**Kick-off: short motorised linear stage, 80 mm stroke**

Our customers build dispensing, pressing and test machines and fit bought axes into them. They want a small stepper-driven screw stage that arrives complete, with motor and home signal, and bolts straight in. Plan for 2,000 a year.

**Performance**
- Stroke 80 mm, with 5 kg on the carriage, mounted level.
- Thrust 355 N rated and 375 N peak at the carriage's top; top speed 35 mm/s.
- Full steps of 0.02 mm or finer, and a return to any position within 0.03 mm from either side.
- Carriage height constant within 0.05 mm over the stroke under the 5 kg.
- Five million cycles out and back, pressing at rated thrust over the last 10 mm.
- Running into either end at full speed must do no damage. It will happen during set-up.

**Fit**
- No more than 235 mm long, 48 mm wide and 60 mm high without cables, and no more than 1 kg.
- Machine plates have M3 threads in two rows 26 mm apart, four to a row at 40 mm pitch. Tooling bolts to four M3 on 25 x 32 mm.
- The motor's front must be a NEMA 14 face (35 mm square, four M3 on a 26 mm square, pilot 22 x 2 mm), because our test benches hold it by that.
- Customers' drivers give 1.5 A a phase from 24 V. Winding heat, reckoned with cold coils, may not exceed 8.6 W. Their home inputs read NPN signals at 5 to 24 V.
- Indoors, dry and clean, up to 40 °C.

**Cost and shop**

Works cost should stay under 140 euros. We are a motor maker, so what we already do well should carry the design. Our moulds have no side slides, and the two fitters on the line have no time to shim each stage into alignment.

---

**What 375 N asks of a 35 mm motor**

I start with the screw, because thrust, speed and motor size meet there. A ball screw at 90 % efficiency with a 2 mm lead needs 375 × 0.002 / (2π × 0.9) = 0.13 N m. I expect a NEMA 14 motor with a 31 mm stack to hold about 0.21 N m at 1.5 A and to pull 0.15 N m at low speed. That is enough, with little to spare.

The alternatives fail. A sliding screw of the same lead, at about 35 % efficiency, would need 0.34 N m. A 4 mm ball screw would need 0.27 N m. A 1 mm lead halves the torque but takes 2,100 rpm for 35 mm/s. This motor generates about 0.1 V per rad/s, so 22 V of the 24 V would be used up by its own voltage. At 2 mm it turns at 1,050 rpm and generates 11 V. I choose an 8 x 2 ball screw. A full step of 1.8° then moves the carriage 0.01 mm.

Life supports the choice. With a 1.3 kN rating the screw lasts (1,300/355)³ = 49 million turns at rated thrust. Five million presses of 10 mm take 25 million.

**Getting the length under 235 mm**

The stroke sets the frame: 15 mm of motor bracket, 7 mm of nut flange and screw heads, 80 mm of stroke with 2 mm spare at each end, a 50 mm carriage and a 9 mm end plate make 165 mm. The motor adds 47 mm. A 25 mm coupling between them would bring the total to 237 mm. A motor beside the screw would make the stage at least 70 mm wide.

So the screw becomes the motor's shaft. Its end is ground to 6 mm and runs through the rotor, and the motor's own bearings take the thrust. That also removes a coupling and a bearing housing from the cost, and puts the difficult work into the motor, which is our trade.

**Carrying load and thrust**

Two 8 mm rods could guide the carriage. Simply supported over the 141 mm between the uprights, they would sag 24.5 × 141³ / (48 × 206,000 × 201) = 0.035 mm under 5 kg, most of what the brief allows, and their four bores would have to line up across two separate uprights. I take one size 15 miniature profile rail, screwed down along the base under the screw. Peak thrust at the carriage's top acts 10.5 mm above the screw and tips the block with 3.9 N m. Over about 20 mm of block length that is 200 N, against a rating of 4.61 kN.

The rotor runs in two 706A angular contact bearings, face to face, one in each motor cap. A deep groove pair with a wave spring would let the screw shift whenever thrust beat the spring, so the spring would have to exceed 375 N. Instead, a threaded brass ring in the front cap presses on the front outer ring and sets a rigid 50 N preload. One bearing carries the thrust each way: at 0.76 × 355 = 270 N equivalent load, (2,030/270)³ gives about 425 million turns. At the far end a 686 bearing floats in the end plate, so the screw can grow with heat.

An M5 x 0.5 lock nut clamps inner rings, hollow rotor shaft and shim against the screw's shoulder. At 2 N m it holds about 2 kN.

**The motor round the screw**

The stator has eight poles of six teeth, the rotor 50 teeth, and the gap is 0.05 mm. So small a gap needs one common datum: the stator stack is honed to 20 mm, and each cap centres in it by a 19.98 mm spigot. The rotor is ground true to its shaft. That shaft is a sleeve of stainless 303, which keeps most of the magnet's flux out of the steel screw.

Laminations are stamped in M400-50A and interlock in the die. With 112 sheets to a motor, loose stacking would cost too much labour. The magnet goes in unmagnetised and is charged in the closed motor.

Each pole carries 26 turns over glass-filled nylon formers. Four coils in series give 1.9 Ω a phase, so the heat with cold coils is 2 × 1.5² × 1.9 = 8.6 W.

The caps are A380 die castings, because milling the pocket for the end turns from solid would waste time on 4,000 caps a year. Both share one basic form. Bearing seats, spigots, holes and mating faces are machined afterwards.

**Alignment without shims**

Base, bracket, end plate and carriage are milled from 6061-T6 bar. Castings would still need nearly every face cut, so a die would save little. The rail is pushed against a shoulder on the base. Two 2.5 mm dowels place each upright, and a lip on the carriage squares it to the block. What offset remains between screw and carriage is taken up by the ball nut: its barrel is clear in a 14.5 mm bore, its screws let it shift 0.2 mm each way, and its flange is tightened last.

**Running into the ends**

A stalled motor pushes with 0.21 × 2π × 0.9 / 0.002 = about 600 N. I estimate that the rotor's energy raises a full-speed blow to 1.2 kN at most. A motor bearing stands 2.4 kN along its axis at rest.

At the motor end the nut's screw heads meet the bracket. At the far end the carriage meets the end plate's shoulders about 17.5 mm above its foot, a tipping moment of 21 N m. Two M3 at 1.3 N m clamp with about 2.2 kN each, 5.7 mm from the edge it tips about, and hold 25 N m. The dowels take the shear.

**Home signal and cables**

A slotted NPN light barrier sits on the bracket's side. A bent steel flag on the carriage enters it at home, 2 mm before the hard end, and can be set 1.6 mm forward.

Neither cable moves. The motor's four cores are soldered to a small lead board that reaches out through a notch in the rear cap. A moulded hood then goes over them and traps the rubber cord grip. The hood is open toward the motor, so its mould needs no slide.

**Building and servicing it**

The carriage goes on the nut first, then the motor is built up on the screw's end. The bracket can't be threaded over that unit, so a passage under its bore lets it be lowered over the screw. End bearing, clip and end plate follow. The whole axis drops on to the dowels of the base, where the rail already lies. Six screws from below and four through the carriage hold it; then the nut is tightened.

Service reverses this. The stage must come off the machine first, which I accept for a unit that is normally exchanged whole.

**Check against the brief**

- Stroke: met, 80 mm, with 84 mm between hard ends.
- Payload: met, 5 kg against a guide rated 4.61 kN.
- Thrust and speed: missed together. I expect 355 and 375 N up to 20 mm/s, but only about 280 N at 35 mm/s; both are still to be tested. Before release I have to ask the buyer whether pressing at up to 20 mm/s is enough, with 35 mm/s kept for moves that need no more than 280 N. If not, motor and screw must be worked out afresh for 355 N at 35 mm/s; the model has no such pair yet.
- Step: met, 0.01 mm.
- Return within 0.03 mm: to be tested, as there is no encoder. From either side the ball nut's axial play counts in full, and a limit for it has yet to be agreed with the screw's maker.
- Height within 0.05 mm: to be tested; it also depends on the customer's plate.
- Life: to be tested. Screw, guide and bearings reach it by calculation if they are kept greased; the screw has the least in hand. The motor bearings are sealed, so whether their grease lasts at least 6,600 hours in a hot motor must still be worked out.
- End blows: to be tested. Motor bearings and end plate hold the estimated 1.2 kN by calculation; the ball nut's static rating is still to be confirmed.
- Size: met, 212.1 x 43.1 x 52.6 mm with labels, without cables.
- Mass: met, 870 g.
- Mounting, tooling and motor patterns: met, with two rows of four M3 holes 26 mm apart at 40 mm pitch, four M3 on 25 x 32 mm, and a 35 mm face with four M3 on 26 mm and a 22 x 2 mm pilot.
- Driver and home input: met, 1.5 A from 24 V, NPN at 5 to 24 V.
- Winding heat: 8.55 W with cold coils (about a third more once they are hot), so the 8.6 W is met only at nominal resistance. The winding drawing must cap a phase at 1.91 Ω. Wire varies by more than the 0.5 % which that leaves, so one turn fewer a coil has to be tried, at about 4 % less torque.
- 40 °C: to be tested. No sum yet shows the coils below their 130 °C limit or the magnet below its 120 °C, and the motor's outside will be too hot to touch. So it carries a hot-surface sign on its top, and the manual has machine builders keep it out of reach. Before release the coils and the magnet have to be tested for temperature at 1.5 A.
- Cost: not costed; parts and labour have to be priced against the 140 euros. The in-house motor, the missing coupling and encoder, the shared cap form and the mould without slides serve it.

Other trade-offs: there is no brake, so a load would sink if someone mounted the stage upright. We supply it for level mounting alone, and its manual says so. The far end has no switch, so the manual has the customer set a software limit 80 mm from home. Screw and rail are open to dirt. The bracket stands 7 mm above the carriage's top, so tooling that overhangs toward the motor can strike it; the manual must keep that overhang below 7 mm.

design.py (build123d, millimetres) builds the pieces and their assembly, and ends with product, the parts list, where each made piece names the folder of its shop programs. Its other words: bodies: what moves as one, the first standing still; joins: how the copies of a body hold; joints: a tree, each at 0 in the pose drawn; stops: copies that meet at the end of a range; couples: gears, screws, belts and cables; cables: drawn only; order: each copy with the way it comes from, and how far; show: about six seconds of the product at work; stands: false if it is held, hung or bolted down; mounted: what a wall, door or bench holds; in_place: wound, tied or threaded where it sits; carries: the load of its use; yearly: how many are made in a year; spec: the ratings, loads, sizes and flows of such a product; drives: what moves each axis; tools: tool points with their payload; unit: two parts of one bought reducer or screw. Part 1 of 2:

FILE: design.py
"""NEMA 14 ball screw linear stage, 80 mm stroke, with home sensor.

x runs across the stage, y along the rail from the motor's face, z up from the base's underside.
"""
import math

from build123d import *


# ---- Layout
WIDTH = 35  # base, bracket, end plate and motor
LENGTH = 165  # base and rail
AXIS_Z = 35  # screw axis above the base's underside
STROKE = 80
OVERTRAVEL = 2  # beyond each end of the stroke, up to the hard ends
LEAD = 2  # right hand, one start
CARRIAGE_Y = 34.5
EDGE = 0.3  # chamfer on machined edges

# ---- Threads and holes
PITCH = {1.6: 0.35, 2: 0.4, 3: 0.5}  # ISO metric coarse
DRILL_POINT = 118
CLEAR_M3, SINK_M3, SINK_DEPTH = 3.4, 6, 3.3  # for ISO 4762 M3
CAP_HEAD = 3  # head height of ISO 4762 M3
SMALL_PAN = (4.8, 1.8)  # head of the M3 tie and sensor screws
DOWEL_D, DOWEL_L = 2.5, 6  # ISO 2338 m6, half of it in the base
DOWEL_TIGHT, DOWEL_FREE = DOWEL_D - 0.02, DOWEL_D + 0.01  # reamed: pressed into the base, sliding in the uprights
DOWEL_DRILL, DOWEL_DEPTH, REAMER_SHORT = 2.3, 3.3, 0.5

# ---- Miniature profile rail and block, size 15 standard
RAIL_W, RAIL_H = 15, 10
RAIL_PITCH, RAIL_HOLES = 40, 4
RAIL_HOLE, RAIL_SINK, RAIL_SINK_DEPTH = 3.5, 6, 4.5
TRACK_Z, TRACK_R = 7.4, 1.2  # ball tracks
GUIDE_H, BLOCK_GAP = 16, 4  # block's top and underside above the rail's underside
BLOCK_W, BLOCK_STEEL, BLOCK_L = 32, 25, 42
BLOCK_HOLES = (25, 20)
BLOCK_THREAD = 4
BLOCK_SKIRT, BLOCK_STEP = 4.8, 7.5  # return channel's top and reference edge, above the block's underside
END_CAP_INSET, SEAM = 0.1, 0.2  # the plastic stands back from the steel's reference edge
WIPER_T, WIPER_SCREW_L = 0.5, 5
WIPER_SCREWS = [(side * 9.5, GUIDE_H - 3) for side in (-1, 1)]  # M1.6

# ---- Base
BASE_T = 8
SEAT_W, SEAT_DEPTH = RAIL_W + 0.2, 0.5
SEAT_X = (RAIL_W - SEAT_W) / 2  # its +x flank is the datum
DATUM_W, DATUM_H, DATUM_GAP = 2, 2.5, 0.5  # the rail is pushed against this shoulder, which ends short of both uprights
UPRIGHT_X, DOWEL_X = 11.2, 14.8  # screws and dowels under both uprights
FOOT_X = 13  # two rows of M3 counterbores for the user
HOLE_YS = [LENGTH / 2 + RAIL_PITCH * (k - (RAIL_HOLES - 1) / 2) for k in range(RAIL_HOLES)]
RAIL_Z = BASE_T - SEAT_DEPTH

# ---- Motor face, NEMA 14: four M3 on a 26 square, pilot 22 x 2
BOLT_SQUARE, PILOT_D, PILOT_H = 26, 22, 2
PILOT_PLAY = 0.04
BOLTS = [(i * BOLT_SQUARE / 2, j * BOLT_SQUARE / 2) for i, j in ((1, 1), (-1, 1), (-1, -1), (1, -1))]

# ---- Motor bracket
BRACKET_T, BRACKET_R = 15, 1.5
BRACKET_H = AXIS_Z + WIDTH / 2 - BASE_T
WINDOW_W, WINDOW_H = RAIL_W + 0.2, 10  # both uprights straddle the rail without touching it
PASSAGE_W = 10  # from the window up into the bore: the bracket is lowered over the screw of the finished motor
BRACKET_SCREWS = [(side * UPRIGHT_X, y) for y in (4, 11) for side in (-1, 1)]  # from below
BRACKET_DOWELS = [(side * DOWEL_X, BRACKET_T / 2) for side in (-1, 1)]  # square the motor to the rail within 0.5 mrad
BRACKET_THREAD = 6.5
MOTOR_SINK = 4.3  # leaves 1.3 between the tips of motor and tie screws

# ---- End plate
PLATE_T, SHOULDER_H, CROWN_R = 9, 20, 9.7
SHOULDER_R, NECK_R = 2, 3
PLATE_Y = LENGTH - PLATE_T
DOGBONE_D = 3
DIMPLE_D, DIMPLE_Z, DIMPLE_DEPTH = 5, 13, 1  # clears a grease nipple, where the block has one
SPARE_Y, SPARE_Z, SPARE_THREAD = 6.5, 11.5, 5  # two empty M3 in the edge, at the sensor's pitch
PLATE_SCREWS = [(side * UPRIGHT_X, 3) for side in (-1, 1)]  # from below, near the face that the carriage strikes
PLATE_DOWELS = [(side * DOWEL_X, 6.3) for side in (-1, 1)]  # take the shear of that blow
PLATE_THREAD = 8.5
TIP_BEARING = (6, 13, 5)  # 686ZZ: bore, outside, width
TIP_RECESS, TIP_LEAD_IN = 1, 0.5
UPRIGHT_SCREWS = BRACKET_SCREWS + [(x, PLATE_Y + y) for x, y in PLATE_SCREWS]
DOWELS = BRACKET_DOWELS + [(x, PLATE_Y + y) for x, y in PLATE_DOWELS]
DATUM_AT = ((RAIL_W + DATUM_W) / 2, (BRACKET_T + PLATE_Y) / 2)
DATUM_L = PLATE_Y - BRACKET_T - 2 * DATUM_GAP

# ---- Ball screw 8 x 2 with flanged nut; its fixed end runs through the motor and carries both bearings
SCREW_D, THREAD_L = 8, 139
GROOVE_R, GROOVE_DEPTH = 0.7, 0.55
TIP_D, TIP_L = TIP_BEARING[0] - 0.01, 7.2  # g6: the bearing slips on, between shoulder and clip
CLIP_GROOVE, CLIP_D, CLIP_T = 5, 11, 0.7  # DIN 6799
JOURNAL_D, JOURNAL_EDGE = 6.005, 0.1  # ground k5
WAIST_D, LAND_L = 5.8, 4  # the journal is relieved between the two lands that carry the rotor
TAIL_D, TAIL_PITCH, TAIL_RUNOUT, TAIL_OUT = 5, 0.5, 1, 2.6  # M5 x 0.5 for the lock nut
LOCK_NUT_AF, LOCK_NUT_T = 8, 2.5  # ISO 4035
FLATS_AF, FLATS_L, FLATS_END = 7, 6, 15  # held by a spanner while the lock nut is tightened, before the bracket goes on
NUT_D, NUT_L = 14, 16
FLANGE_D, FLANGE_T, FLANGE_AF = 27, 4, 18
NUT_PCD, NUT_ANGLES = 21, (30, 150, 210, 330)
NUT_BOLTS = [(NUT_PCD / 2 * math.cos(math.radians(a)), NUT_PCD / 2 * math.sin(math.radians(a))) for a in NUT_ANGLES]
DEFLECTOR_D, DEFLECTOR_T = 3.5, 2
DEFLECTORS = [(3 + 1.25 * LEAD * k, 120 * k) for k in range(3)]  # along the barrel, and round it
THREAD_END = PLATE_Y + TIP_RECESS

# ---- Carriage
CARRIAGE_W, CARRIAGE_L, CARRIAGE_H = 34, 50, 22
CARRIAGE_Z = RAIL_Z + GUIDE_H
BORE_Z = AXIS_Z - CARRIAGE_Z
CARRIAGE_FLOOR = 4.5  # under the heads of its four screws
LOAD_HOLES, LOAD_THREAD = (25, 32), 6  # four M3 for the load
LIP_H = 2  # bears on the block's reference edge and squares the carriage
NUT_BORE, NUT_BORE_DEPTH, NUT_THREAD = 14.5, 13, 7  # clear of the barrel: the nut centres itself on the screw before its flange is tightened
FAR_BORE = 16
FAR_SINK, FAR_SINK_DEPTH, FAR_PCD, FAR_THREAD = 19, 10, 25.4, 4.5  # the far end takes a larger nut of the series
FAR_BOLTS = [(x * FAR_PCD / NUT_PCD, z * FAR_PCD / NUT_PCD) for x, z in NUT_BOLTS]
FLAG_HOLES, FLAG_DROP, FLAG_THREAD = (4, 10), 2.7, 5  # M2, from the motor end and under the axis
SPARE_FLAG_HOLES, SPARE_FLAG_THREAD = (20, 26, 40, 46), 4  # on the other side, for the user's flags
BLOCK_Y = CARRIAGE_Y + CARRIAGE_L / 2
HOME_Y = BRACKET_T + CAP_HEAD + FLANGE_T + OVERTRAVEL

# ---- Flag; x runs from the carriage's end toward the motor, y up from the screw axis
FLAG_T, FLAG_BEND_R = 0.8, 0.8
FLAG_TAIL, FLAG_NOSE, FLAG_H = 15.5, 0.4, 5.8
FLAG_SLOT_W, FLAG_SET = 2.2, 1.6  # a short slot: set right forward, nose and tongue still clear the sensor by 0.4 at the hard end
FLAG_SLOT_L = FLAG_HOLES[1] - FLAG_HOLES[0] + FLAG_SET + FLAG_SLOT_W
TAB_W, TAB_OUT, TAB_CUT = 2.2, 5.5, 1.5
TONGUE_TIP, TONGUE_IN = 6.9, 2.4
FLAG_CORNER = 0.5

# ---- Slotted light barrier, two M3 at 8 pitch
SENSOR_L, SENSOR_H, SENSOR_T = 16, 13.4, 6
SENSOR_SLOT, SENSOR_THROAT = 5, 6.5
SENSOR_PITCH, SENSOR_HOLE, SENSOR_HEEL = 8, 3.2, 2.5
SENSOR_Y = 6  # its screws, from the motor's face
SENSOR_CABLE, SENSOR_NECK, SENSOR_SCREW_L = 2.7, 1, 12

# ---- Motor caps
CAP_T, CAP_CORNER, CAP_BLEND = 8, 2.1, 0.3
CAP_DRAFT, CORE_DRAFT = 1, 3
POCKET_AF, POCKET_DEPTH, POCKET_R = 31.5, 5, 1  # room for the end turns
BOSS_D, SPIGOT_D, SPIGOT_H, SPIGOT_RUNOUT = 20.4, 19.98, 1, 0.25  # centres the cap in the stator's honed bore
MOTOR_BEARING = (6, 17, 6)  # 706A, angular contact, two face to face: bore, outside, width
BEARING_Z = MOTOR_BEARING[2] - SPIGOT_H  # a bearing's back in its cap; its front is flush with the spigot
RACE_D, RACE_OPEN_D = 14, 15.2  # the outer ring's bore at its back, which takes the thrust, and at its front
RING_D, RING_PITCH, RING_T, RING_NOSE, RING_BORE = 18, 0.75, 3.8, 0.7, 9  # preload ring
RING_HOLE, RING_HOLE_PCD, RING_HOLE_DEPTH = 2, 13, 2  # for a pin spanner
RING_NOSE_D, RING_EDGE = MOTOR_BEARING[1] - 0.4, 0.5
RELIEF_D, RELIEF_W, RELIEF_Z = 18.2, 1.3, BEARING_Z + 0.2  # run-out of the ring's thread
TIE_L, TIE_HOLE = 40, 3.2
TIE_SINK, TIE_SINK_DEPTH = 6.2, 2.4
NOTCH_W, NOTCH_IN, NOTCH_DEPTH = 15.2, 11.4, 5.6  # the lead board passes here, its solder 1.2 off the metal
LABEL_T, DISC_D, OVAL, OVAL_Y = 0.1, 20, (18.5, 12), -38
TYPE_LABEL = (23, 8.5)  # on the side away from the cables
SIGN_R, SIGN_CORNER, SIGN_Y = 11, 1, -22  # hot-surface sign, on the stack's top ahead of the oval label

# ---- Stator: eight poles of six teeth
SHEET, STATOR_SHEETS = 0.5, 62
STACK = SHEET * STATOR_SHEETS
MOTOR_L = STACK + 2 * CAP_T
STACK_CORNER, STACK_R = 5.4, 2
POLES, POLE_TEETH = 8, 6
STATOR_BORE, SHOE_R, YOKE_R, POLE_W, SLOT_MOUTH = 20, 11.2, 15.2, 3.4, 1
TOOTH_GAP, TOOTH_FLOOR, TOOTH_DEPTH = 0.8, 0.6, 0.6  # stator and rotor alike
AIR_GAP = 0.05
HALF_POLE = 180 / POLES
DIMPLE_H, DIMPLE_TIGHT = 0.3, 0.02  # half-shears: each sheet's pegs are pressed into the next one's pits; the last sheet is pierced
END_GRIP = 0.04  # that sheet's hole and slot are so much narrower than a pit, as only two pegs hold it
END_ROOM = 0.3  # the slot's travel, and what the sheet's other holes are wider than a pit
STATOR_DIMPLE, STATOR_DIMPLE_AT = 1.5, (15.6, 10)  # one each side of every tie screw
STATOR_DIMPLES = [(i * u, j * v) for u, v in (STATOR_DIMPLE_AT, STATOR_DIMPLE_AT[::-1]) for i in (-1, 1) for j in (-1, 1)]

# ---- Coil formers and coils
FORMER_WALL, FORMER_PLAY, FORMER_H = 0.85, 0.05, 3  # glass-filled nylon, for class B like the wire
FORMER_IN, FORMER_OUT, FORMER_CORNER = 10.9, 15.3, 15.3
LINER_L, LINER_TAPER, LINER_MOUTH = STACK / 2 - 0.2, 0.15, 1.5
PEG_D, PEG_H, PEG_R, PEG_PLAY = 1, 1.3, 15.85, 0.1
COIL_IN, COIL_OUT, COIL_GAP, COIL_BUILD = 12.25, 14.15, 5.5, 1.9
COIL_R = (COIL_IN + COIL_OUT) / 2
COIL_TURNS, WIRE_D = 26, 0.35  # over the enamel; four coils of 2.1 m give 1.9 ohm and 3.2 mH
PHASE_AMPS, PHASE_OHMS = 1.5, 1.9

# ---- Lead board; x runs from the motor's axis toward the hood
BOARD_T, BOARD_IN, BOARD_NECK, BOARD_OUT = 0.8, 11.2, 16.2, 22
BOARD_W, BOARD_TONGUE, BOARD_R = 15, 10.6, 0.6
PAD_PITCH, COIL_PAD_X, CORE_PAD_X = 2.54, 12.8, 20.4
CORE_PAD_HOLE = 0.9  # the coil ends lie on plain lands
PAD_YS = [PAD_PITCH * (k - 1.5) for k in range(4)]
PEGS = [(PEG_R * math.cos(math.radians(HALF_POLE)), side * PEG_R * math.sin(math.radians(HALF_POLE))) for side in (-1, 1)]

# ---- Rotor: 50 teeth give 1.8 degrees a step
ROTOR_TEETH, ROTOR_SHEETS, ROTOR_BORE = 50, 25, 10
ROTOR_D = STATOR_BORE - 2 * AIR_GAP
ROTOR_DIMPLE, ROTOR_DIMPLE_AT = 1.2, 5.1
ROTOR_DIMPLES = [(i * ROTOR_DIMPLE_AT, j * ROTOR_DIMPLE_AT) for i in (-1, 1) for j in (-1, 1)]
KEY_W, KEY_H, KEYWAY_W, KEYWAY_DEPTH = 1.48, 0.6, 1.5, 0.8  # every sheet has a key in its bore
TOOTH_SHIFT = 360 / ROTOR_TEETH / 4  # from the key: with the rear pack turned over, the two packs stand half a pitch apart
MAGNET_D, MAGNET_BORE, MAGNET_T = 19.4, 10.2, 2  # it stays under the ground tips of the teeth
ROTOR_L = 2 * ROTOR_SHEETS * SHEET + MAGNET_T
SHIM_BORE, SHIM_D, SHIM_T = 6.05, 12, 0.5  # DIN 988, between shaft and rear bearing: it stands clear of the packs, so the lock nut clamps solid steel only
SHAFT_L = STACK - 2 * SPIGOT_H - SHIM_T  # hollow; non-magnetic, so most of the magnet's flux stays out of the screw
SHAFT_D, SHAFT_BORE = ROTOR_BORE + 0.02, 5.99  # pressed into the packs, and on to the screw
SHAFT_FLANGE_D, SHAFT_FLANGE_T = 11.5, 0.5  # the front pack is pressed up to it; the seat is longer than the packs, whose height scatters
SHAFT_LEAD_IN = 0.15  # on the radius, over EDGE
JOURNAL_L = SHAFT_L + SHIM_T + 2 * MOTOR_BEARING[2]  # what the lock nut clamps against the screw's shoulder
SHOULDER_Y = BEARING_Z - CAP_T

# ---- Cable hood; x runs along the motor toward its face, z outward
HOOD_L, HOOD_W, HOOD_H, HOOD_STEP = 15, 25.6, 8, 3.5
HOOD_CORNER, HOOD_ROOF, HOOD_RAKE = 3, 13.6, 2.4
HOOD_WALL, HOOD_DRAFT = 1.1, 1
HOOD_SCREW_X, HOOD_SCREW_Y, HOOD_SINK, HOOD_FLOOR = -3, 9.5, 4.5, 1.5
HOOD_ROOM, HOOD_BOSS_END = 11.6, 0.6
MOTOR_CABLE, CORE_D = 5, 1.2
COLLAR_W, COLLAR_H, COLLAR_L = 11, 7.7, 1  # arch round the cable's way
CABLE_WAY, CABLE_Z = 6.4, 3.4  # open toward the motor, so the hood goes on after the cores are soldered
GRIP_W, GRIP_H, GRIP_T, GRIP_PLAY = 10.4, 6.8, 1.8, 0.05  # flange of the cord grip
RIB_T = 0.7  # behind that flange: it takes a push on the cable, and the front wall a pull
GRIP_X = HOOD_L / 2 - HOOD_WALL - HOOD_H * math.tan(math.radians(HOOD_DRAFT))  # the flange's front
HOOD_Y = -CAP_T - STACK

# ---- Plugs, XH series; their ways differ, so they can't be swapped
PLUG_L, PLUG_RIM, PLUG_H, PLUG_PITCH = 8, 2.4, 5.7, 2.5
MOTOR_WAYS, SENSOR_WAYS = 4, 3
MOTOR_PLUG, SENSOR_PLUG = (-175, 8), (-195, -26)

ON_FLOOR = (Align.CENTER, Align.CENTER, Align.MIN)
HANGING = (Align.CENTER, Align.CENTER, Align.MAX)


# ---------------------------------------------------------------- Shared features
def facing(origin, way):
    """A place whose z axis points the given way; its x axis is x, or y where z lies across the stage."""
    return Location(Plane(origin, x_dir=(0, 1, 0) if way[0] else (1, 0, 0), z_dir=way))


UP, DOWN, AHEAD, BACK, LEFT, RIGHT = (0, 0, 1), (0, 0, -1), (0, 1, 0), (0, -1, 0), (-1, 0, 0), (1, 0, 0)


def grid(across, along):
    return [(i * across / 2, j * along / 2) for i, j in ((1, 1), (-1, 1), (-1, -1), (1, -1))]


def polar(r, angle):
    return r * math.cos(math.radians(angle)), r * math.sin(math.radians(angle))


def turned(*half_section):
    """A solid of revolution about z from (radius, z) corners."""
    with BuildPart() as body:
        with BuildSketch(Plane.XZ):
            Polygon(*half_section, align=None)
        revolve(axis=Axis.Z)
    return body.part


def drill_point(d):
    return d / 2 / math.tan(math.radians(DRILL_POINT / 2))


def drilled_depth(d, thread):
    """The tap drill's full diameter ends two pitches under the thread."""
    return thread + 2 * PITCH[d]


def blind_thread(d, thread):
    """The room of a countersunk blind tapped hole, from z = 0 down."""
    core, floor, mouth = d - PITCH[d], drilled_depth(d, thread), PITCH[d] / 4
    return turned((0, 0), (d / 2 + mouth, 0), (d / 2, -mouth), (d / 2, -thread), (core / 2, -thread), (core / 2, -floor), (0, -floor - drill_point(core)))


def seat(d, depth, lead_in=EDGE):
    """The room of a bore with a lead-in, from z = 0 down."""
    return turned((0, 0), (d / 2 + lead_in, 0), (d / 2, -lead_in), (d / 2, -depth), (0, -depth))


def dowel_hole(d):
    """The room of a blind reamed hole, from z = 0 down."""
    core, floor = DOWEL_DRILL / 2, DOWEL_DEPTH + REAMER_SHORT
    return turned((0, 0), (d / 2 + EDGE, 0), (d / 2, -EDGE), (d / 2, -DOWEL_DEPTH), (core, -DOWEL_DEPTH), (core, -floor), (0, -floor - drill_point(DOWEL_DRILL)))


def clipped_square(side, corner):
    a, b = side / 2, side / 2 - corner
    return [(a, -b), (a, b), (b, a), (-b, a), (-a, b), (-a, -b), (-b, -a), (b, -a)]


def octagon(across_flats):
    return [polar(across_flats / 2 / math.cos(math.radians(HALF_POLE)), HALF_POLE * (2 * k + 1)) for k in range(POLES)]


def tapered(*levels):
    """A solid with flat sides through (z, corners) levels."""
    with BuildPart() as body:
        for z, corners in levels:
            with BuildSketch(Plane.XY.offset(z)):
                Polygon(*corners, align=None)
        loft(ruled=True)
    return body.part


# ---------------------------------------------------------------- Frame
def make_base():
    with BuildPart() as base:
        Box(WIDTH, LENGTH, BASE_T, align=(Align.CENTER, Align.MIN, Align.MIN))
        chamfer(base.edges(), EDGE)
        with Locations((*DATUM_AT, RAIL_Z)):
            Box(DATUM_W, DATUM_L, DATUM_H, align=ON_FLOOR)
        chamfer(base.edges().group_by(Axis.Z)[-1], EDGE)
        with Locations((SEAT_X, LENGTH / 2, BASE_T)):
            Box(SEAT_W, LENGTH, SEAT_DEPTH, align=HANGING, mode=Mode.SUBTRACT)
        with Locations([(0, y, RAIL_Z) for y in HOLE_YS]):
            Hole(3 / 2)  # M3 for the rail
        with Locations([(x, y, BASE_T) for y in HOLE_YS for x in (-FOOT_X, FOOT_X)]):
            CounterBoreHole(CLEAR_M3 / 2, SINK_M3 / 2, SINK_DEPTH)
        with Locations([facing((x, y, 0), DOWN) for x, y in UPRIGHT_SCREWS]):
            CounterBoreHole(CLEAR_M3 / 2, SINK_M3 / 2, SINK_DEPTH)
        with Locations([(x, y, BASE_T) for x, y in DOWELS]):
            add(dowel_hole(DOWEL_TIGHT), mode=Mode.SUBTRACT)
    return base.part


def make_motor_bracket():
    """Origin: the middle of its foot's edge on the motor side."""
    centre = AXIS_Z - BASE_T
    with BuildPart() as bracket:
        with BuildSketch(Plane.XZ) as outline:
            Rectangle(WIDTH, BRACKET_H, align=(Align.CENTER, Align.MIN))
            fillet(outline.vertices().group_by(Axis.Y)[-1], BRACKET_R)
        extrude(amount=-BRACKET_T)
        chamfer([e for f in bracket.faces().filter_by(Axis.Y) for e in f.edges()], EDGE)
        Box(WINDOW_W, BRACKET_T, WINDOW_H, align=(Align.CENTER, Align.MIN, Align.MIN), mode=Mode.SUBTRACT)
        Box(PASSAGE_W, BRACKET_T, centre, align=(Align.CENTER, Align.MIN, Align.MIN), mode=Mode.SUBTRACT)
        with Locations(facing((0, 0, centre), BACK), facing((0, BRACKET_T, centre), AHEAD)):
            add(seat(PILOT_D, BRACKET_T), mode=Mode.SUBTRACT)
        with Locations([facing((x, BRACKET_T, centre + z), AHEAD) for x, z in BOLTS]):
            CounterBoreHole(CLEAR_M3 / 2, SINK_M3 / 2, MOTOR_SINK)
        with Locations([facing((x, y, 0), DOWN) for x, y in BRACKET_SCREWS]):
            add(blind_thread(3, BRACKET_THREAD), mode=Mode.SUBTRACT)
        with Locations([facing((x, y, 0), DOWN) for x, y in BRACKET_DOWELS]):
            add(dowel_hole(DOWEL_FREE), mode=Mode.SUBTRACT)
        with Locations([facing((-WIDTH / 2, SENSOR_Y, centre + side * SENSOR_PITCH / 2), LEFT) for side in (-1, 1)]):
            add(seat(3, WIDTH / 2, PITCH[3] / 4), mode=Mode.SUBTRACT)  # M3, through into the bore
    return bracket.part


def end_plate_outline():
    centre = AXIS_Z - BASE_T
    with BuildSketch() as outline:
        Rectangle(WIDTH, SHOULDER_H, align=(Align.CENTER, Align.MIN))
        Rectangle(2 * CROWN_R, centre, align=(Align.CENTER, Align.MIN))
        with Locations((0, centre)):
            Circle(CROWN_R)
        fillet([v for v in outline.vertices() if abs(v.Y - SHOULDER_H) < 0.01 and abs(v.X) > CROWN_R + 1], SHOULDER_R)
        fillet([v for v in outline.vertices() if abs(v.Y - SHOULDER_H) < 0.01 and abs(v.X) < CROWN_R + 1], NECK_R)
    return outline.sketch


def make_end_plate():
    """Origin: the middle of its foot's edge on the carriage side."""
    centre = AXIS_Z - BASE_T
    with BuildPart() as plate:
        with BuildSketch(Plane.XZ):
            add(end_plate_outline())
        extrude(amount=-PLATE_T)
        chamfer([e for f in plate.faces().filter_by(Axis.Y) for e in f.edges()], EDGE)
        with BuildSketch(Plane.XZ):
            Rectangle(WINDOW_W, WINDOW_H, align=(Align.CENTER, Align.MIN))
            with Locations([(side * WINDOW_W / 2, WINDOW_H) for side in (-1, 1)]):
                Circle(DOGBONE_D / 2)
        extrude(amount=-PLATE_T, mode=Mode.SUBTRACT)
        with Locations(facing((0, 0, centre), BACK), facing((0, PLATE_T, centre), AHEAD)):
            add(seat(TIP_BEARING[1], PLATE_T, TIP_LEAD_IN), mode=Mode.SUBTRACT)
        with Locations(facing((0, 0, DIMPLE_Z), BACK)):
            add(turned((0, 0), (DIMPLE_D / 2, 0), (DIMPLE_D / 2, -DIMPLE_DEPTH), (0, -DIMPLE_DEPTH - drill_point(DIMPLE_D))), mode=Mode.SUBTRACT)
        with Locations([facing((x, y, 0), DOWN) for x, y in PLATE_SCREWS]):
            add(blind_thread(3, PLATE_THREAD), mode=Mode.SUBTRACT)
        with Locations([facing((x, y, 0), DOWN) for x, y in PLATE_DOWELS]):
            add(dowel_hole(DOWEL_FREE), mode=Mode.SUBTRACT)
        with Locations([facing((-WIDTH / 2, SPARE_Y, SPARE_Z + side * SENSOR_PITCH / 2), LEFT) for side in (-1, 1)]):
            add(blind_thread(3, SPARE_THREAD), mode=Mode.SUBTRACT)
    return plate.part


# ---------------------------------------------------------------- Carriage
def carriage_section():
    """Across the stage, with the lip on +x."""
    side, lip = CARRIAGE_W / 2, BLOCK_W / 2
    with BuildSketch() as section:
        Polygon((-side, 0), (lip, 0), (lip, -LIP_H), (side, -LIP_H), (side, CARRIAGE_H), (-side, CARRIAGE_H), align=None)
        chamfer([v for v in section.vertices() if abs(v.X) > lip + 0.01], EDGE)
    return section.sketch


def make_carriage():
    """Origin: the middle of the face that lies on the block."""
    end = CARRIAGE_L / 2
    with BuildPart() as carriage:
        with BuildSketch(Plane.XZ):
            add(carriage_section())
        extrude(amount=end, both=True)
        chamfer([e for f in carriage.faces().filter_by(Axis.Y) for e in f.edges()], EDGE)
        with Locations(facing((0, -end, BORE_Z), BACK)):
            add(seat(NUT_BORE, NUT_BORE_DEPTH), mode=Mode.SUBTRACT)
        with Locations(facing((0, end, BORE_Z), AHEAD)):
            add(seat(FAR_BORE, CARRIAGE_L - NUT_BORE_DEPTH), mode=Mode.SUBTRACT)
            add(seat(FAR_SINK, FAR_SINK_DEPTH), mode=Mode.SUBTRACT)
        with Locations([(x, y, CARRIAGE_H) for x, y in grid(*BLOCK_HOLES)]):
            CounterBoreHole(CLEAR_M3 / 2, SINK_M3 / 2, CARRIAGE_H - CARRIAGE_FLOOR)
        with Locations([(x, y, CARRIAGE_H) for x, y in grid(*LOAD_HOLES)]):
            add(blind_thread(3, LOAD_THREAD), mode=Mode.SUBTRACT)
        with Locations([facing((x, -end, BORE_Z + z), BACK) for x, z in NUT_BOLTS]):
            add(blind_thread(3, NUT_THREAD), mode=Mode.SUBTRACT)
        with Locations([facing((x, end, BORE_Z + z), AHEAD) for x, z in FAR_BOLTS]):
            add(blind_thread(3, FAR_THREAD), mode=Mode.SUBTRACT)
        for way, holes, thread in ((LEFT, FLAG_HOLES, FLAG_THREAD), (RIGHT, SPARE_FLAG_HOLES, SPARE_FLAG_THREAD)):
            with Locations([facing((way[0] * CARRIAGE_W / 2, y - end, BORE_Z - FLAG_DROP), way) for y in holes]):
                add(blind_thread(2, thread), mode=Mode.SUBTRACT)
    return carriage.part


FLAG_BEND_Y = -FLAG_T / 2 - FLAG_BEND_R  # where the bend leaves the foot
FLAG_BEND_Z = FLAG_T + FLAG_BEND_R  # where it reaches the tab


def flag_foot():
    """The slotted strip that lies on the carriage, up to the start of the bend."""
    top, root = FLAG_T / 2, FLAG_NOSE - TAB_W
    with BuildSketch() as foot:
        Polygon((-FLAG_TAIL, top - FLAG_H), (FLAG_NOSE, top - FLAG_H), (FLAG_NOSE, FLAG_BEND_Y), (root - FLAG_T, FLAG_BEND_Y), (root - FLAG_T, top), (-FLAG_TAIL, top), align=None)
        fillet([v for v in foot.vertices() if abs(v.Y - FLAG_BEND_Y) > 0.01], FLAG_CORNER)
        with Locations((root - FLAG_T / 2, FLAG_BEND_Y)):
            Circle(FLAG_T / 2, mode=Mode.SUBTRACT)  # bend relief
        with Locations((FLAG_SLOT_W / 2 - FLAG_HOLES[0] - FLAG_SLOT_L / 2, -FLAG_DROP)):
            SlotOverall(FLAG_SLOT_L, FLAG_SLOT_W, mode=Mode.SUBTRACT)
    return foot.sketch


def flag_tab():
    """The level tab with its tongue; y is the distance from the carriage's side."""
    root = FLAG_NOSE - TAB_W
    with BuildSketch() as tab:
        Polygon((root, FLAG_BEND_Z), (FLAG_NOSE, FLAG_BEND_Z), (FLAG_NOSE, TONGUE_IN), (TONGUE_TIP, TONGUE_IN), (TONGUE_TIP, TAB_OUT), (root + TAB_CUT, TAB_OUT), (root, TAB_OUT - TAB_CUT), align=None)
        fillet([v for v in tab.vertices() if v.Y > FLAG_BEND_Z + 0.01], FLAG_CORNER)
    return tab.sketch


def make_flag():
    with BuildPart() as flag:
        extrude(flag_foot(), amount=FLAG_T)
        with BuildSketch(Plane.XZ.offset(-FLAG_BEND_Y)):
            with Locations((FLAG_NOSE - TAB_W / 2, FLAG_T / 2)):
                Rectangle(TAB_W, FLAG_T)
        revolve(axis=Axis((0, FLAG_BEND_Y, FLAG_BEND_Z), RIGHT), revolution_arc=90)
        with BuildSketch(Plane.XZ.offset(-FLAG_T / 2)):
            add(flag_tab())
        extrude(amount=FLAG_T)
    return flag.part


# ---------------------------------------------------------------- Motor caps: z = 0 lies on the stack
def cap_casting(height=CAP_T, stock=0, blend=0):
    """What both caps share as cast: the drafted square, the pocket for the end turns and the bearing boss."""
    with BuildPart() as cap:
        with BuildSketch():
            Polygon(*clipped_square(WIDTH, CAP_CORNER), align=None)
        extrude(amount=height, taper=CAP_DRAFT)
        if blend:
            fillet(cap.edges().group_by(Axis.Z)[-1], blend)
        if stock:
            extrude(cap.faces().sort_by(Axis.Z)[0], amount=stock, taper=-CAP_DRAFT)
        with BuildPart(mode=Mode.SUBTRACT) as pocket:
            lean = math.tan(math.radians(CORE_DRAFT))
            add(tapered((-stock, octagon(POCKET_AF + 2 * lean * stock)), (POCKET_DEPTH, octagon(POCKET_AF - 2 * lean * POCKET_DEPTH))))
            add(turned((0, -stock), (BOSS_D / 2 - lean * stock, -stock), (BOSS_D / 2 + lean * POCKET_DEPTH, POCKET_DEPTH), (0, POCKET_DEPTH)), mode=Mode.SUBTRACT)
            fillet(pocket.edges().group_by(Axis.Z)[-1], POCKET_R / 2)
    return cap.part


def cap_body(blend=0):
    """The casting with the end of its boss turned to a spigot."""
    r = SPIGOT_D / 2
    with BuildPart() as cap:
        add(cap_casting(blend=blend))
        Cylinder(BOSS_D / 2 + 1, SPIGOT_RUNOUT, align=ON_FLOOR, mode=Mode.SUBTRACT)
        add(turned((0, SPIGOT_RUNOUT), (0, -SPIGOT_H), (r - EDGE / 2, -SPIGOT_H), (r, EDGE / 2 - SPIGOT_H), (r, SPIGOT_RUNOUT)))
    return cap.part


def make_front_cap():
    top, pilot = CAP_T + PILOT_H, (PILOT_D - PILOT_PLAY) / 2
    with BuildPart() as cap:
        add(cap_body())
        add(turned((0, CAP_T), (pilot, CAP_T), (pilot, top - EDGE), (pilot - EDGE, top), (0, top)))
        with Locations(facing((0, 0, -SPIGOT_H), DOWN)):
            add(seat(MOTOR_BEARING[1], CAP_T), mode=Mode.SUBTRACT)
        with Locations((0, 0, top)):
            add(seat(RING_D, top - RELIEF_Z, PITCH[3] / 4), mode=Mode.SUBTRACT)  # M18 x 0.75
        with Locations((0, 0, RELIEF_Z)):
            Cylinder(RELIEF_D / 2, RELIEF_W, align=ON_FLOOR, mode=Mode.SUBTRACT)
        with Locations([(x, y, CAP_T) for x, y in BOLTS]):
            Hole(3 / 2)  # M3, shared by the mounting and the tie screws
    return cap.part


def board_notch(stock=0):
    """The gap in the rear cap's -x wall, open toward the stack."""
    lean, outer = math.tan(math.radians(CORE_DRAFT)), -WIDTH / 2 - 1
    level = lambda z, s: (z, [(outer, -NOTCH_W / 2 - s), (s - NOTCH_IN, -NOTCH_W / 2 - s), (s - NOTCH_IN, NOTCH_W / 2 + s), (outer, NOTCH_W / 2 + s)])
    return tapered(level(-stock, lean * (NOTCH_DEPTH + stock)), level(NOTCH_DEPTH, 0))


def make_rear_cap():
    side = WIDTH / 2 - CAP_CORNER
    with BuildPart() as cap:
        add(cap_body(CAP_BLEND))
        with BuildSketch():  # the hood's seat is milled square
            Polygon((-WIDTH / 2, -side), (-WIDTH / 2 + 0.5, -side - 0.3), (-WIDTH / 2 + 0.5, side + 0.3), (-WIDTH / 2, side), align=None)
        extrude(amount=CAP_T, dir=UP)
        add(board_notch(), mode=Mode.SUBTRACT)
        with Locations(facing((0, 0, -SPIGOT_H), DOWN)):
            add(seat(MOTOR_BEARING[1], MOTOR_BEARING[2]), mode=Mode.SUBTRACT)
        Hole(RACE_D / 2)
        with Locations([(x, y, CAP_T) for x, y in BOLTS]):
            CounterBoreHole(TIE_HOLE / 2, TIE_SINK / 2, TIE_SINK_DEPTH)
        with Locations([facing((-WIDTH / 2, way * HOOD_SCREW_Y, -HOOD_SCREW_X), LEFT) for way in (-1, 1)]):
            add(seat(2, WIDTH / 2 - BOSS_D / 2, PITCH[2] / 4), mode=Mode.SUBTRACT)  # M2, through into the pocket
    return cap.part


def make_preload_ring():
    """z = 0 bears on the front bearing's outer ring; thread M18 x 0.75."""
    top, r, nose, lead_in = RING_NOSE + RING_T, RING_D / 2, RING_NOSE_D / 2, RING_EDGE
    with BuildPart() as ring:
        add(turned((RACE_D / 2, 0), (nose, 0), (nose, RING_NOSE), (r - lead_in, RING_NOSE), (r, RING_NOSE + lead_in), (r, top - lead_in), (r - lead_in, top),
                   (RING_BORE / 2, top), (RING_BORE / 2, RING_NOSE), (RACE_D / 2, RING_NOSE)))
        with Locations((0, 0, top)):
            with PolarLocations(RING_HOLE_PCD / 2, 2):
                Hole(RING_HOLE / 2, RING_HOLE_DEPTH)
    return ring.part


# ---------------------------------------------------------------- Stator
def mirrored_slot(half):
    """A slot's corners about the x axis, from those on one side, given along and across the pole below it."""
    side = [Vector(u, v).rotate(Axis.Z, -HALF_POLE) for u, v in half]
    return [(p.X, p.Y) for p in side] + [(p.X, -p.Y) for p in reversed(side) if abs(p.Y) > 1e-6]


def slot_corners(inset=0, blunt=None):
    """A winding slot, drawn in by inset; blunt cuts its outer corner off at that radius."""
    shoe, yoke, flank, slope = SHOE_R + inset, YOKE_R - inset, POLE_W / 2 + inset, math.tan(math.radians(HALF_POLE))
    along, across = polar(1, HALF_POLE)
    corner = (yoke, (blunt - yoke * along) / across) if blunt else (yoke, yoke * slope)
    return mirrored_slot([(shoe, shoe * slope), (shoe, flank), (yoke, flank), corner])


def tooth_gap(way):
    """Corners of the gap between two teeth: x = 0 is their tips, and its floor lies the given way along x."""
    mouth = TOOTH_GAP + (TOOTH_GAP - TOOTH_FLOOR) / 2
    return [(way * x, way * y) for x, y in ((-TOOTH_DEPTH / 2, -mouth / 2), (TOOTH_DEPTH, -TOOTH_FLOOR / 2), (TOOTH_DEPTH, TOOTH_FLOOR / 2), (-TOOTH_DEPTH / 2, mouth / 2))]


def stator_bore(stock=0):
    """The bore with the gaps between the pole teeth."""
    step = 360 / ROTOR_TEETH
    with BuildSketch() as bore:
        Circle(STATOR_BORE / 2 - stock)
        with PolarLocations(0, POLES):
            with PolarLocations(STATOR_BORE / 2, POLE_TEETH - 1, -step * (POLE_TEETH - 2) / 2, step * (POLE_TEETH - 1)):
                Polygon(*tooth_gap(1), align=None)
    return bore.sketch


def stator_slots():
    with BuildSketch() as slots:
        with PolarLocations(0, POLES, HALF_POLE):
            Polygon(*slot_corners(), align=None)
        with PolarLocations(SHOE_R, POLES, HALF_POLE):
            Rectangle(YOKE_R - SHOE_R, SLOT_MOUTH)
    return slots.sketch


def stator_outline():
    with BuildSketch() as outline:
        Polygon(*clipped_square(WIDTH, STACK_CORNER), align=None)
        fillet(outline.vertices(), STACK_R)
    return outline.sketch


def end_piercing(places):
    """The last sheet of a pack grips one peg in a hole, and the opposite peg in a slot that points at it; the other pegs stand clear.
    Gives the hole's place, the centres of the slot's ends, and the places of the clear holes."""
    hole = places[0]
    opposite = (-hole[0], -hole[1])
    reach = END_ROOM / 2 / math.hypot(*opposite)
    slot = [(opposite[0] * k, opposite[1] * k) for k in (1 - reach, 1 + reach)]
    return hole, slot, [at for at in places if at not in (hole, opposite)]


def interlocked(sketch, d, places, last):
    """A sheet with pegs above and pits below; the last sheet of a pack is pierced instead."""
    with BuildPart() as sheet:
        extrude(sketch, amount=SHEET)
        if last:
            hole, slot, clear = end_piercing(places)
            with BuildSketch():
                with Locations(hole):
                    Circle((d - END_GRIP) / 2)
                SlotCenterPoint(-Vector(hole), slot[1], d - END_GRIP)
                with Locations(clear):
                    Circle((d + END_ROOM) / 2)
            extrude(amount=SHEET, mode=Mode.SUBTRACT)
        else:
            with Locations(places):
                Cylinder(d / 2, DIMPLE_H, align=ON_FLOOR, mode=Mode.SUBTRACT)
            with Locations([(x, y, SHEET) for x, y in places]):
                Cylinder((d + DIMPLE_TIGHT) / 2, DIMPLE_H, align=ON_FLOOR)
    return sheet.part


def stator_sheet():
    with BuildSketch() as sheet:
        add(stator_outline())
        add(stator_bore(), mode=Mode.SUBTRACT)
        add(stator_slots(), mode=Mode.SUBTRACT)
        with Locations(BOLTS):
            Circle(TIE_HOLE / 2, mode=Mode.SUBTRACT)
    return sheet.sketch


def make_stator_lamination():
    return interlocked(stator_sheet(), STATOR_DIMPLE, STATOR_DIMPLES, last=False)


def make_stator_end_lamination():
    return interlocked(stator_sheet(), STATOR_DIMPLE, STATOR_DIMPLES, last=True)


def former_window():
    """The room in one slot liner, with the mouth that the winding needle passes."""
    inset = FORMER_PLAY + FORMER_WALL
    mouth = lambda w: [(FORMER_IN, -w / 2), (COIL_OUT, -w / 2), (COIL_OUT, w / 2), (FORMER_IN, w / 2)]
    with BuildPart() as window:
        add(tapered((-LINER_L, slot_corners(inset + LINER_TAPER, FORMER_CORNER - LINER_TAPER)), (FORMER_WALL, slot_corners(inset, FORMER_CORNER))))
        add(tapered((-LINER_L, mouth(LINER_MOUTH - 2 * LINER_TAPER)), (FORMER_H, mouth(LINER_MOUTH + 0.05))))
    return window.part


def make_coil_former():
    """z = 0 lies on the stack's end; the slot liners reach down to its middle."""
    inset = FORMER_PLAY + FORMER_WALL
    with BuildPart() as former:
        with BuildSketch():
            Polygon(*octagon(2 * FORMER_OUT), align=None)
            Polygon(*octagon(2 * FORMER_IN), align=None, mode=Mode.SUBTRACT)
        extrude(amount=FORMER_H)
        with BuildSketch(Plane.XY.offset(FORMER_WALL)):  # channel for the end turns
            Polygon(*octagon(2 * (YOKE_R - inset)), align=None)
            RegularPolygon(FORMER_CORNER, POLES, major_radius=False, mode=Mode.INTERSECT)
            Polygon(*octagon(2 * (SHOE_R + inset)), align=None, mode=Mode.SUBTRACT)
        extrude(amount=FORMER_H, mode=Mode.SUBTRACT)
        with PolarLocations(0, POLES, HALF_POLE):
            add(tapered((-LINER_L, slot_corners(FORMER_PLAY + LINER_TAPER)), (0, slot_corners(FORMER_PLAY))))
            add(former_window(), mode=Mode.SUBTRACT)
        with Locations((0, 0, FORMER_H)):
            with PolarLocations(PEG_R, POLES, HALF_POLE):
                Cylinder(PEG_D / 2, PEG_H, align=ON_FLOOR)
    return former.part


def make_coil():
    """Round the pole on +x, origin on the axis in the stack's middle; the turns are one bundle"""
    inside = STACK + 2 * FORMER_WALL
    with BuildPart() as coil:
        with BuildSketch(Plane.YZ.offset(COIL_IN)):
            RectangleRounded(COIL_GAP + 2 * COIL_BUILD, inside + 2 * COIL_BUILD, COIL_BUILD)
            Rectangle(COIL_GAP, inside, mode=Mode.SUBTRACT)
        extrude(amount=COIL_OUT - COIL_IN)
    return coil.part


def lead_board_outline():
    """With an ear round each of the two pegs."""
    tongue, ear = BOARD_TONGUE / 2, BOARD_W / 2
    side = [(BOARD_OUT, tongue), (BOARD_NECK, tongue), (BOARD_NECK, ear), (BOARD_IN + ear - tongue, ear), (BOARD_IN, tongue)]
    with BuildSketch() as outline:
        Polygon(*side, *[(x, -y) for x, y in reversed(side)], align=None)
        fillet(outline.vertices(), BOARD_R)
    return outline.sketch


def make_lead_board():
    with BuildPart() as board:
        extrude(lead_board_outline(), amount=BOARD_T)
        with Locations([(CORE_PAD_X, y) for y in PAD_YS]):
            Hole(CORE_PAD_HOLE / 2)
        with Locations(PEGS):
            Hole(PEG_D / 2 + PEG_PLAY)
    return board.part


# ---------------------------------------------------------------- Rotor
def rotor_outline(stock=0):
    with BuildSketch() as outline:
        Circle(ROTOR_D / 2 + stock)
        with PolarLocations(ROTOR_D / 2, ROTOR_TEETH, TOOTH_SHIFT):
            Polygon(*tooth_gap(-1), align=None, mode=Mode.SUBTRACT)
    return outline.sketch


def rotor_bore():
    """With the key on +x."""
    with BuildSketch() as bore:
        Circle(ROTOR_BORE / 2)
        with Locations((ROTOR_BORE / 2, 0)):
            Rectangle(2 * KEY_H, KEY_W, mode=Mode.SUBTRACT)
    return bore.sketch


def rotor_sheet():
    with BuildSketch() as sheet:
        add(rotor_outline())
        add(rotor_bore(), mode=Mode.SUBTRACT)
    return sheet.sketch


def make_rotor_lamination():
    return interlocked(rotor_sheet(), ROTOR_DIMPLE, ROTOR_DIMPLES, last=False)


def make_rotor_end_lamination():
    """Outermost on its pack; the ground chamfer leads the rotor into the stator."""
    r = ROTOR_D / 2
    with BuildPart() as sheet:
        add(interlocked(rotor_sheet(), ROTOR_DIMPLE, ROTOR_DIMPLES, last=True))
        add(turned((r + EDGE / 2, SHEET - 1.5 * EDGE), (r + EDGE / 2, SHEET + EDGE), (r - 2 * EDGE, SHEET + EDGE)), mode=Mode.SUBTRACT)
    return sheet.part


def make_rotor_magnet():
    with BuildPart() as magnet:
        Cylinder(MAGNET_D / 2, MAGNET_T, align=ON_FLOOR)
        Hole(MAGNET_BORE / 2)
    return magnet.part


def make_rotor_shaft():
    """z = 0 is the flange's face, on the front bearing's inner ring. One keyway clocks both packs."""
    bore, r, flange = SHAFT_BORE / 2, SHAFT_D / 2, SHAFT_FLANGE_D / 2
    with BuildPart() as shaft:
        add(turned((bore, EDGE), (bore + EDGE, 0), (flange, 0), (flange, SHAFT_FLANGE_T), (r, SHAFT_FLANGE_T), (r, SHAFT_L - EDGE), (r - SHAFT_LEAD_IN, SHAFT_L),
                   (bore + EDGE, SHAFT_L), (bore, SHAFT_L - EDGE)))
        with Locations((r - KEYWAY_DEPTH, 0, 0)):
            Box(flange, KEYWAY_W, SHAFT_L, align=(Align.MIN, Align.CENTER, Align.MIN), mode=Mode.SUBTRACT)
    return shaft.part


# ---------------------------------------------------------------- Cable hood: z = 0 lies on the motor's side
def hood_outside():
    x, y, lean = HOOD_L / 2, HOOD_W / 2, math.tan(math.radians(HOOD_DRAFT))
    foot = lambda s: [(x - s, s - y), (x - s, y - s), (HOOD_CORNER - x + s * 0.4, y - s), (s - x, y - HOOD_CORNER - s * 0.4), (s - x, HOOD_CORNER - y + s * 0.4), (HOOD_CORNER - x + s * 0.4, s - y)]
    low, high = lean * HOOD_STEP, lean * HOOD_H
    eaves = y - HOOD_CORNER - low * 0.4
    with BuildPart() as hood:
        add(tapered((0, foot(0)), (HOOD_STEP, foot(low))))
        add(tapered((HOOD_STEP, [(x - low, -eaves), (x - low, eaves), (low - x, eaves), (low - x, -eaves)]),
                    (HOOD_H, [(x - high, -HOOD_ROOF / 2), (x - high, HOOD_ROOF / 2), (HOOD_RAKE - x, HOOD_ROOF / 2), (HOOD_RAKE - x, -HOOD_ROOF / 2)])))
    return hood.part

def hood_room():
    """Room for the board's tongue and the four cores, and a pocket each side ahead of the screw bosses; a rib crosses it behind the cord grip."""
    x, lean, top = HOOD_L / 2 - HOOD_WALL, math.tan(math.radians(HOOD_DRAFT)), HOOD_H - HOOD_WALL
    box = lambda z, back, y: (z, [(x - lean * z, lean * z - y), (x - lean * z, y - lean * z), (back + lean * z, y - lean * z), (back + lean * z, lean * z - y)])
    with BuildPart() as room:
        add(tapered(box(0, -x, HOOD_ROOM / 2), box(HOOD_STEP, -x, HOOD_ROOM / 2), box(top, HOOD_RAKE * 0.7 - x, HOOD_ROOM / 2)))
        add(tapered(box(0, HOOD_BOSS_END, HOOD_W / 2 - HOOD_WALL), box(HOOD_STEP - HOOD_WALL, HOOD_BOSS_END, HOOD_W / 2 - HOOD_WALL)))
        add(tapered(box(0, HOOD_BOSS_END, HOOD_W / 2 - HOOD_CORNER - HOOD_WALL), box(HOOD_STEP, HOOD_BOSS_END, HOOD_W / 2 - HOOD_CORNER - HOOD_WALL), box(top, HOOD_BOSS_END, HOOD_ROOM / 2 + 0.3)))
        rib = GRIP_X - GRIP_T - lean * HOOD_H
        add(leaning_wall(rib - RIB_T, rib), mode=Mode.SUBTRACT)
    return room.part


def hood_screw_room():
    flare = (HOOD_H - HOOD_FLOOR) * math.tan(math.radians(HOOD_DRAFT))
    return turned((0, 0), (1.1, 0), (1.1 + flare / 4, HOOD_FLOOR), (HOOD_SINK / 2, HOOD_FLOOR), (HOOD_SINK / 2 + flare, HOOD_H), (0, HOOD_H))


def arch(width, height, start, end):
    """Stands on z = 0 and runs along x: a half round on flanks with draft."""
    r, spring = width / 2, height - width / 2
    foot = r + spring * math.tan(math.radians(HOOD_DRAFT))
    with BuildPart() as body:
        with BuildSketch(Plane.YZ.offset(start)):
            with BuildLine():
                Polyline((-r, spring), (-foot, 0), (foot, 0), (r, spring))
                ThreePointArc((r, spring), (0, height), (-r, spring))
            make_face()
        extrude(amount=end - start)
    return body.part


def leaning_wall(back, front):
    """Across the whole hood, between two values of x at its foot; it thickens upward by the draft."""
    lean = HOOD_H * math.tan(math.radians(HOOD_DRAFT))
    level = lambda z, s: (z, [(back - s, -HOOD_W), (front + s, -HOOD_W), (front + s, HOOD_W), (back - s, HOOD_W)])
    return tapered(level(0, 0), level(HOOD_H, lean))


def hood_cable_way():
    """Through rib, front wall and collar."""
    return arch(CABLE_WAY, CABLE_Z + CABLE_WAY / 2, HOOD_BOSS_END + 1, HOOD_L / 2 + COLLAR_L)


def make_cable_hood():
    mouth = HOOD_L / 2 + COLLAR_L
    with BuildPart() as hood:
        add(hood_outside())
        add(arch(COLLAR_W, COLLAR_H, HOOD_L / 2 - HOOD_WALL / 2, mouth))
        add(leaning_wall(mouth, mouth + COLLAR_L), mode=Mode.SUBTRACT)  # draft on the collar's face
        add(hood_room(), mode=Mode.SUBTRACT)
        add(hood_cable_way(), mode=Mode.SUBTRACT)
        with Locations([(HOOD_SCREW_X, side * HOOD_SCREW_Y) for side in (-1, 1)]):
            add(hood_screw_room(), mode=Mode.SUBTRACT)
    return hood.part


# ---------------------------------------------------------------- Bought: ball screw
def make_ball_screw():
    """z = 0 is the shoulder on the front motor bearing. The ball groove starts beyond a plain collar with two spanner flats,
    and runs out through the tip's shoulder, where the nut is run on from its sleeve."""
    r, tip, end = SCREW_D / 2, TIP_D / 2, THREAD_END - SHOULDER_Y
    start, clip = end - THREAD_L, end + TIP_BEARING[2]
    journal, waist, tail, land = JOURNAL_D / 2, WAIST_D / 2, TAIL_D / 2, MOTOR_BEARING[2] + LAND_L
    runout, rear = TAIL_RUNOUT - JOURNAL_L, -JOURNAL_L - TAIL_OUT
    with BuildPart() as groove:
        with BuildLine() as path:
            Helix(LEAD, LEAD, r)
        with BuildSketch(Plane.XZ):
            with Locations((r - GROOVE_DEPTH + GROOVE_R, 0)):
                Circle(GROOVE_R)
        sweep(path=path.line, is_frenet=True)
    with BuildPart() as screw:
        add(turned((0, rear), (tail - EDGE, rear), (tail, rear + EDGE), (tail, runout), (journal - EDGE / 2, runout), (journal, runout + EDGE),
                   (journal, land - JOURNAL_L), (waist, land - JOURNAL_L + EDGE), (waist, -land - EDGE), (journal, -land), (journal, 0),
                   (r - JOURNAL_EDGE, 0), (r, JOURNAL_EDGE), (r, end - EDGE), (r - EDGE, end),
                   (tip, end), (tip, clip), (CLIP_GROOVE / 2, clip), (CLIP_GROOVE / 2, clip + CLIP_T + 0.05), (tip, clip + CLIP_T + 0.05), (tip, end + TIP_L - EDGE), (tip - EDGE, end + TIP_L), (0, end + TIP_L)))
        with Locations([(0, side * (FLATS_AF / 2 + 1), FLATS_END - SHOULDER_Y) for side in (-1, 1)]):
            Box(SCREW_D, 2, FLATS_L, align=HANGING, mode=Mode.SUBTRACT)
        with Locations([Location((0, 0, start + LEAD * k), (0, 0, 45)) for k in range(math.ceil(THREAD_L / LEAD))]):
            add(groove.part, mode=Mode.SUBTRACT)
    return screw.part


def deflector_places():
    return [Rot(0, 0, angle) * facing((NUT_D / 2, 0, z), RIGHT) for z, angle in DEFLECTORS]


def make_ball_nut():
    """z = 0 is the face of the flange that seats on the carriage."""
    r, barrel = NUT_D / 2 - 0.01, NUT_L - FLANGE_T
    with BuildPart() as nut:
        add(turned((0, -FLANGE_T), (FLANGE_D / 2 - EDGE, -FLANGE_T), (FLANGE_D / 2, EDGE - FLANGE_T), (FLANGE_D / 2, 0), (r, 0), (r, barrel - 0.5), (r - 0.5, barrel), (0, barrel)))
        Box(FLANGE_D, FLANGE_AF, 2 * NUT_L, mode=Mode.INTERSECT)
        Hole(SCREW_D / 2 + 0.1)
        with Locations(NUT_BOLTS):
            Hole(CLEAR_M3 / 2)
        with Locations(deflector_places()):
            Cylinder(DEFLECTOR_D / 2, DEFLECTOR_T, align=HANGING, mode=Mode.SUBTRACT)
    return nut.part


def make_ball_deflector():
    with BuildPart() as deflector:
        with Locations((0, 0, -DEFLECTOR_T)):
            Cylinder(DEFLECTOR_D / 2, DEFLECTOR_T - 0.4, align=ON_FLOOR)
    return deflector.part


# ---------------------------------------------------------------- Bought: profile rail; y along it, z = 0 its underside
def rail_bar(length, play=0):
    with BuildPart() as bar:
        with BuildSketch(Plane.XZ) as section:
            Rectangle(RAIL_W + 2 * play, RAIL_H + play, align=(Align.CENTER, Align.MIN))
            chamfer(section.vertices(), 0.4)
            with Locations([(side * RAIL_W / 2, TRACK_Z) for side in (-1, 1)]):
                Circle(TRACK_R - play, mode=Mode.SUBTRACT)
                if not play:
                    Rectangle(2 * TRACK_R + 0.6, 0.7, mode=Mode.SUBTRACT)  # room for the balls' retaining wire
        extrude(amount=length / 2, both=True)
    return bar.part


def make_rail():
    with BuildPart() as rail:
        add(rail_bar(LENGTH))
        with Locations([(0, y - LENGTH / 2, RAIL_H) for y in HOLE_YS]):
            add(seat(RAIL_SINK, RAIL_SINK_DEPTH, 0.2), mode=Mode.SUBTRACT)
            Hole(RAIL_HOLE / 2)
    return rail.part


def block_skirts(length):
    with BuildPart() as skirts:
        with Locations([(side * (BLOCK_W / 2 - 2), 0, BLOCK_GAP) for side in (-1, 1)]):
            Box(4, length, BLOCK_SKIRT, align=ON_FLOOR)
    return skirts.part


def make_guide_block():
    with BuildPart() as block:
        with Locations((0, 0, BLOCK_GAP)):
            Box(BLOCK_W, BLOCK_STEEL, GUIDE_H - BLOCK_GAP, align=ON_FLOOR)
        chamfer(block.edges().filter_by(Axis.Y).group_by(Axis.Z)[-1], EDGE)
        with Locations([(side * BLOCK_W / 2, 0, BLOCK_GAP + BLOCK_STEP) for side in (-1, 1)]):
            Box(0.4, BLOCK_STEEL, EDGE, mode=Mode.SUBTRACT)  # runout of the ground reference edge
        add(block_skirts(BLOCK_STEEL), mode=Mode.SUBTRACT)
        add(rail_bar(BLOCK_L, 0.05), mode=Mode.SUBTRACT)
        with Locations([(x, y, GUIDE_H) for x, y in grid(*BLOCK_HOLES)]):
            Hole(3 / 2, BLOCK_THREAD)
    return block.part


def make_return_frame():
    """The block's two end caps, and the return channels that join them."""
    cap = (BLOCK_L - BLOCK_STEEL) / 2
    with BuildPart() as frame:
        with Locations([(0, side * (BLOCK_STEEL + cap) / 2, BLOCK_GAP) for side in (-1, 1)]):
            Box(BLOCK_W - 2 * END_CAP_INSET, cap, GUIDE_H - BLOCK_GAP - 0.4, align=ON_FLOOR)
        chamfer(frame.edges().filter_by(Axis.Y).group_by(Axis.Z)[-1], 0.5)
        add(block_skirts(BLOCK_STEEL))
        with Locations([(x, y, BLOCK_GAP) for x, y in grid(BLOCK_W, BLOCK_STEEL - SEAM)]):
            Box(4 * SEAM, SEAM, BLOCK_SKIRT, align=ON_FLOOR, mode=Mode.SUBTRACT)  # seams between caps and channels
        add(rail_bar(BLOCK_L, 0.2), mode=Mode.SUBTRACT)
        with Locations([facing((x, way[1] * BLOCK_L / 2, z), way) for way in (AHEAD, BACK) for x, z in WIPER_SCREWS]):
            Hole(1.6 / 2, WIPER_SCREW_L + 1)
    return frame.part


def make_wiper():
    """End seal with its cover plate, from y = 0 toward +y."""
    with BuildPart() as wiper:
        with Locations((0, WIPER_T / 2, BLOCK_GAP + 0.2)):
            Box(BLOCK_W - 1, WIPER_T, GUIDE_H - BLOCK_GAP - 1, align=ON_FLOOR)
        chamfer(wiper.edges().filter_by(Axis.Y), 0.8)
        add(rail_bar(BLOCK_L, 0.1), mode=Mode.SUBTRACT)
        with Locations([facing((x, WIPER_T, z), AHEAD) for x, z in WIPER_SCREWS]):
            Hole(1.8 / 2)
    return wiper.part


# ---------------------------------------------------------------- Bought: sensor, cord grip, labels, plugs
def sensor_lamp_room():
    with BuildPart() as room:
        with Locations((SENSOR_L - SENSOR_HEEL - SENSOR_THROAT, 0, SENSOR_T / 2)):
            Box(1, SENSOR_SLOT - 0.6, SENSOR_T - 1.6, align=(Align.MAX, Align.CENTER, Align.CENTER))
    return room.part


def make_sensor():
    """Origin: between its screws, on the bracket's side; the slot opens toward +x."""
    tip = SENSOR_L - SENSOR_HEEL
    with BuildPart() as sensor:
        with BuildSketch():
            with Locations((tip, 0)):
                Rectangle(SENSOR_L, SENSOR_H, align=(Align.MAX, Align.CENTER))
                Rectangle(SENSOR_THROAT, SENSOR_SLOT, align=(Align.MAX, Align.CENTER), mode=Mode.SUBTRACT)
        extrude(amount=SENSOR_T)
        chamfer(sensor.edges().filter_by(Axis.Z).group_by(Axis.X)[0], EDGE)
        with Locations([(0, side * SENSOR_PITCH / 2) for side in (-1, 1)]):
            Hole(SENSOR_HOLE / 2)
        with Locations((0, 0, SENSOR_T)):
            Box(1, SENSOR_PITCH, 1, align=HANGING, mode=Mode.SUBTRACT)  # slit between the holes
        with Locations(facing((-SENSOR_HEEL, 0, SENSOR_T / 2), LEFT)):
            Cone(2, 1.7, SENSOR_NECK, align=ON_FLOOR)  # moulded round the cable
        add(sensor_lamp_room(), mode=Mode.SUBTRACT)
    return sensor.part


def make_sensor_lamp():
    with BuildPart() as lamp:
        add(sensor_lamp_room())
    return lamp.part


def make_cord_grip():
    """Moulded on the jacket, in the hood's coordinates. It stands on the stack, its flange between the hood's rib and front wall."""
    with BuildPart() as grip:
        with Locations((GRIP_X, 0, 0)):
            Box(GRIP_T, GRIP_W, GRIP_H, align=(Align.MAX, Align.CENTER, Align.MIN))
        add(arch(CABLE_WAY - 2 * GRIP_PLAY, CABLE_Z + CABLE_WAY / 2 - GRIP_PLAY, GRIP_X, HOOD_L / 2 + COLLAR_L - EDGE))
        with Locations(facing((GRIP_X, 0, CABLE_Z), RIGHT)):
            Hole(MOTOR_CABLE / 2)
    return grip.part


def make_rear_label():
    """Shuts the hole behind the rear bearing."""
    with BuildPart() as label:
        Cylinder(DISC_D / 2, LABEL_T, align=ON_FLOOR)
    return label.part


def make_top_label():
    with BuildPart() as label:
        with BuildSketch():
            Ellipse(OVAL[0] / 2, OVAL[1] / 2)
        extrude(amount=LABEL_T)
    return label.part


def make_hot_sign():
    with BuildPart() as sign:
        with BuildSketch() as outline:
            Polygon(*[polar(SIGN_R, 90 + 120 * k) for k in range(3)], align=None)
            fillet(outline.vertices(), SIGN_CORNER)
        extrude(amount=LABEL_T)
    return sign.part


def make_type_label():
    with BuildPart() as label:
        with BuildSketch():
            RectangleRounded(*TYPE_LABEL, EDGE)
        extrude(amount=LABEL_T)
    return label.part
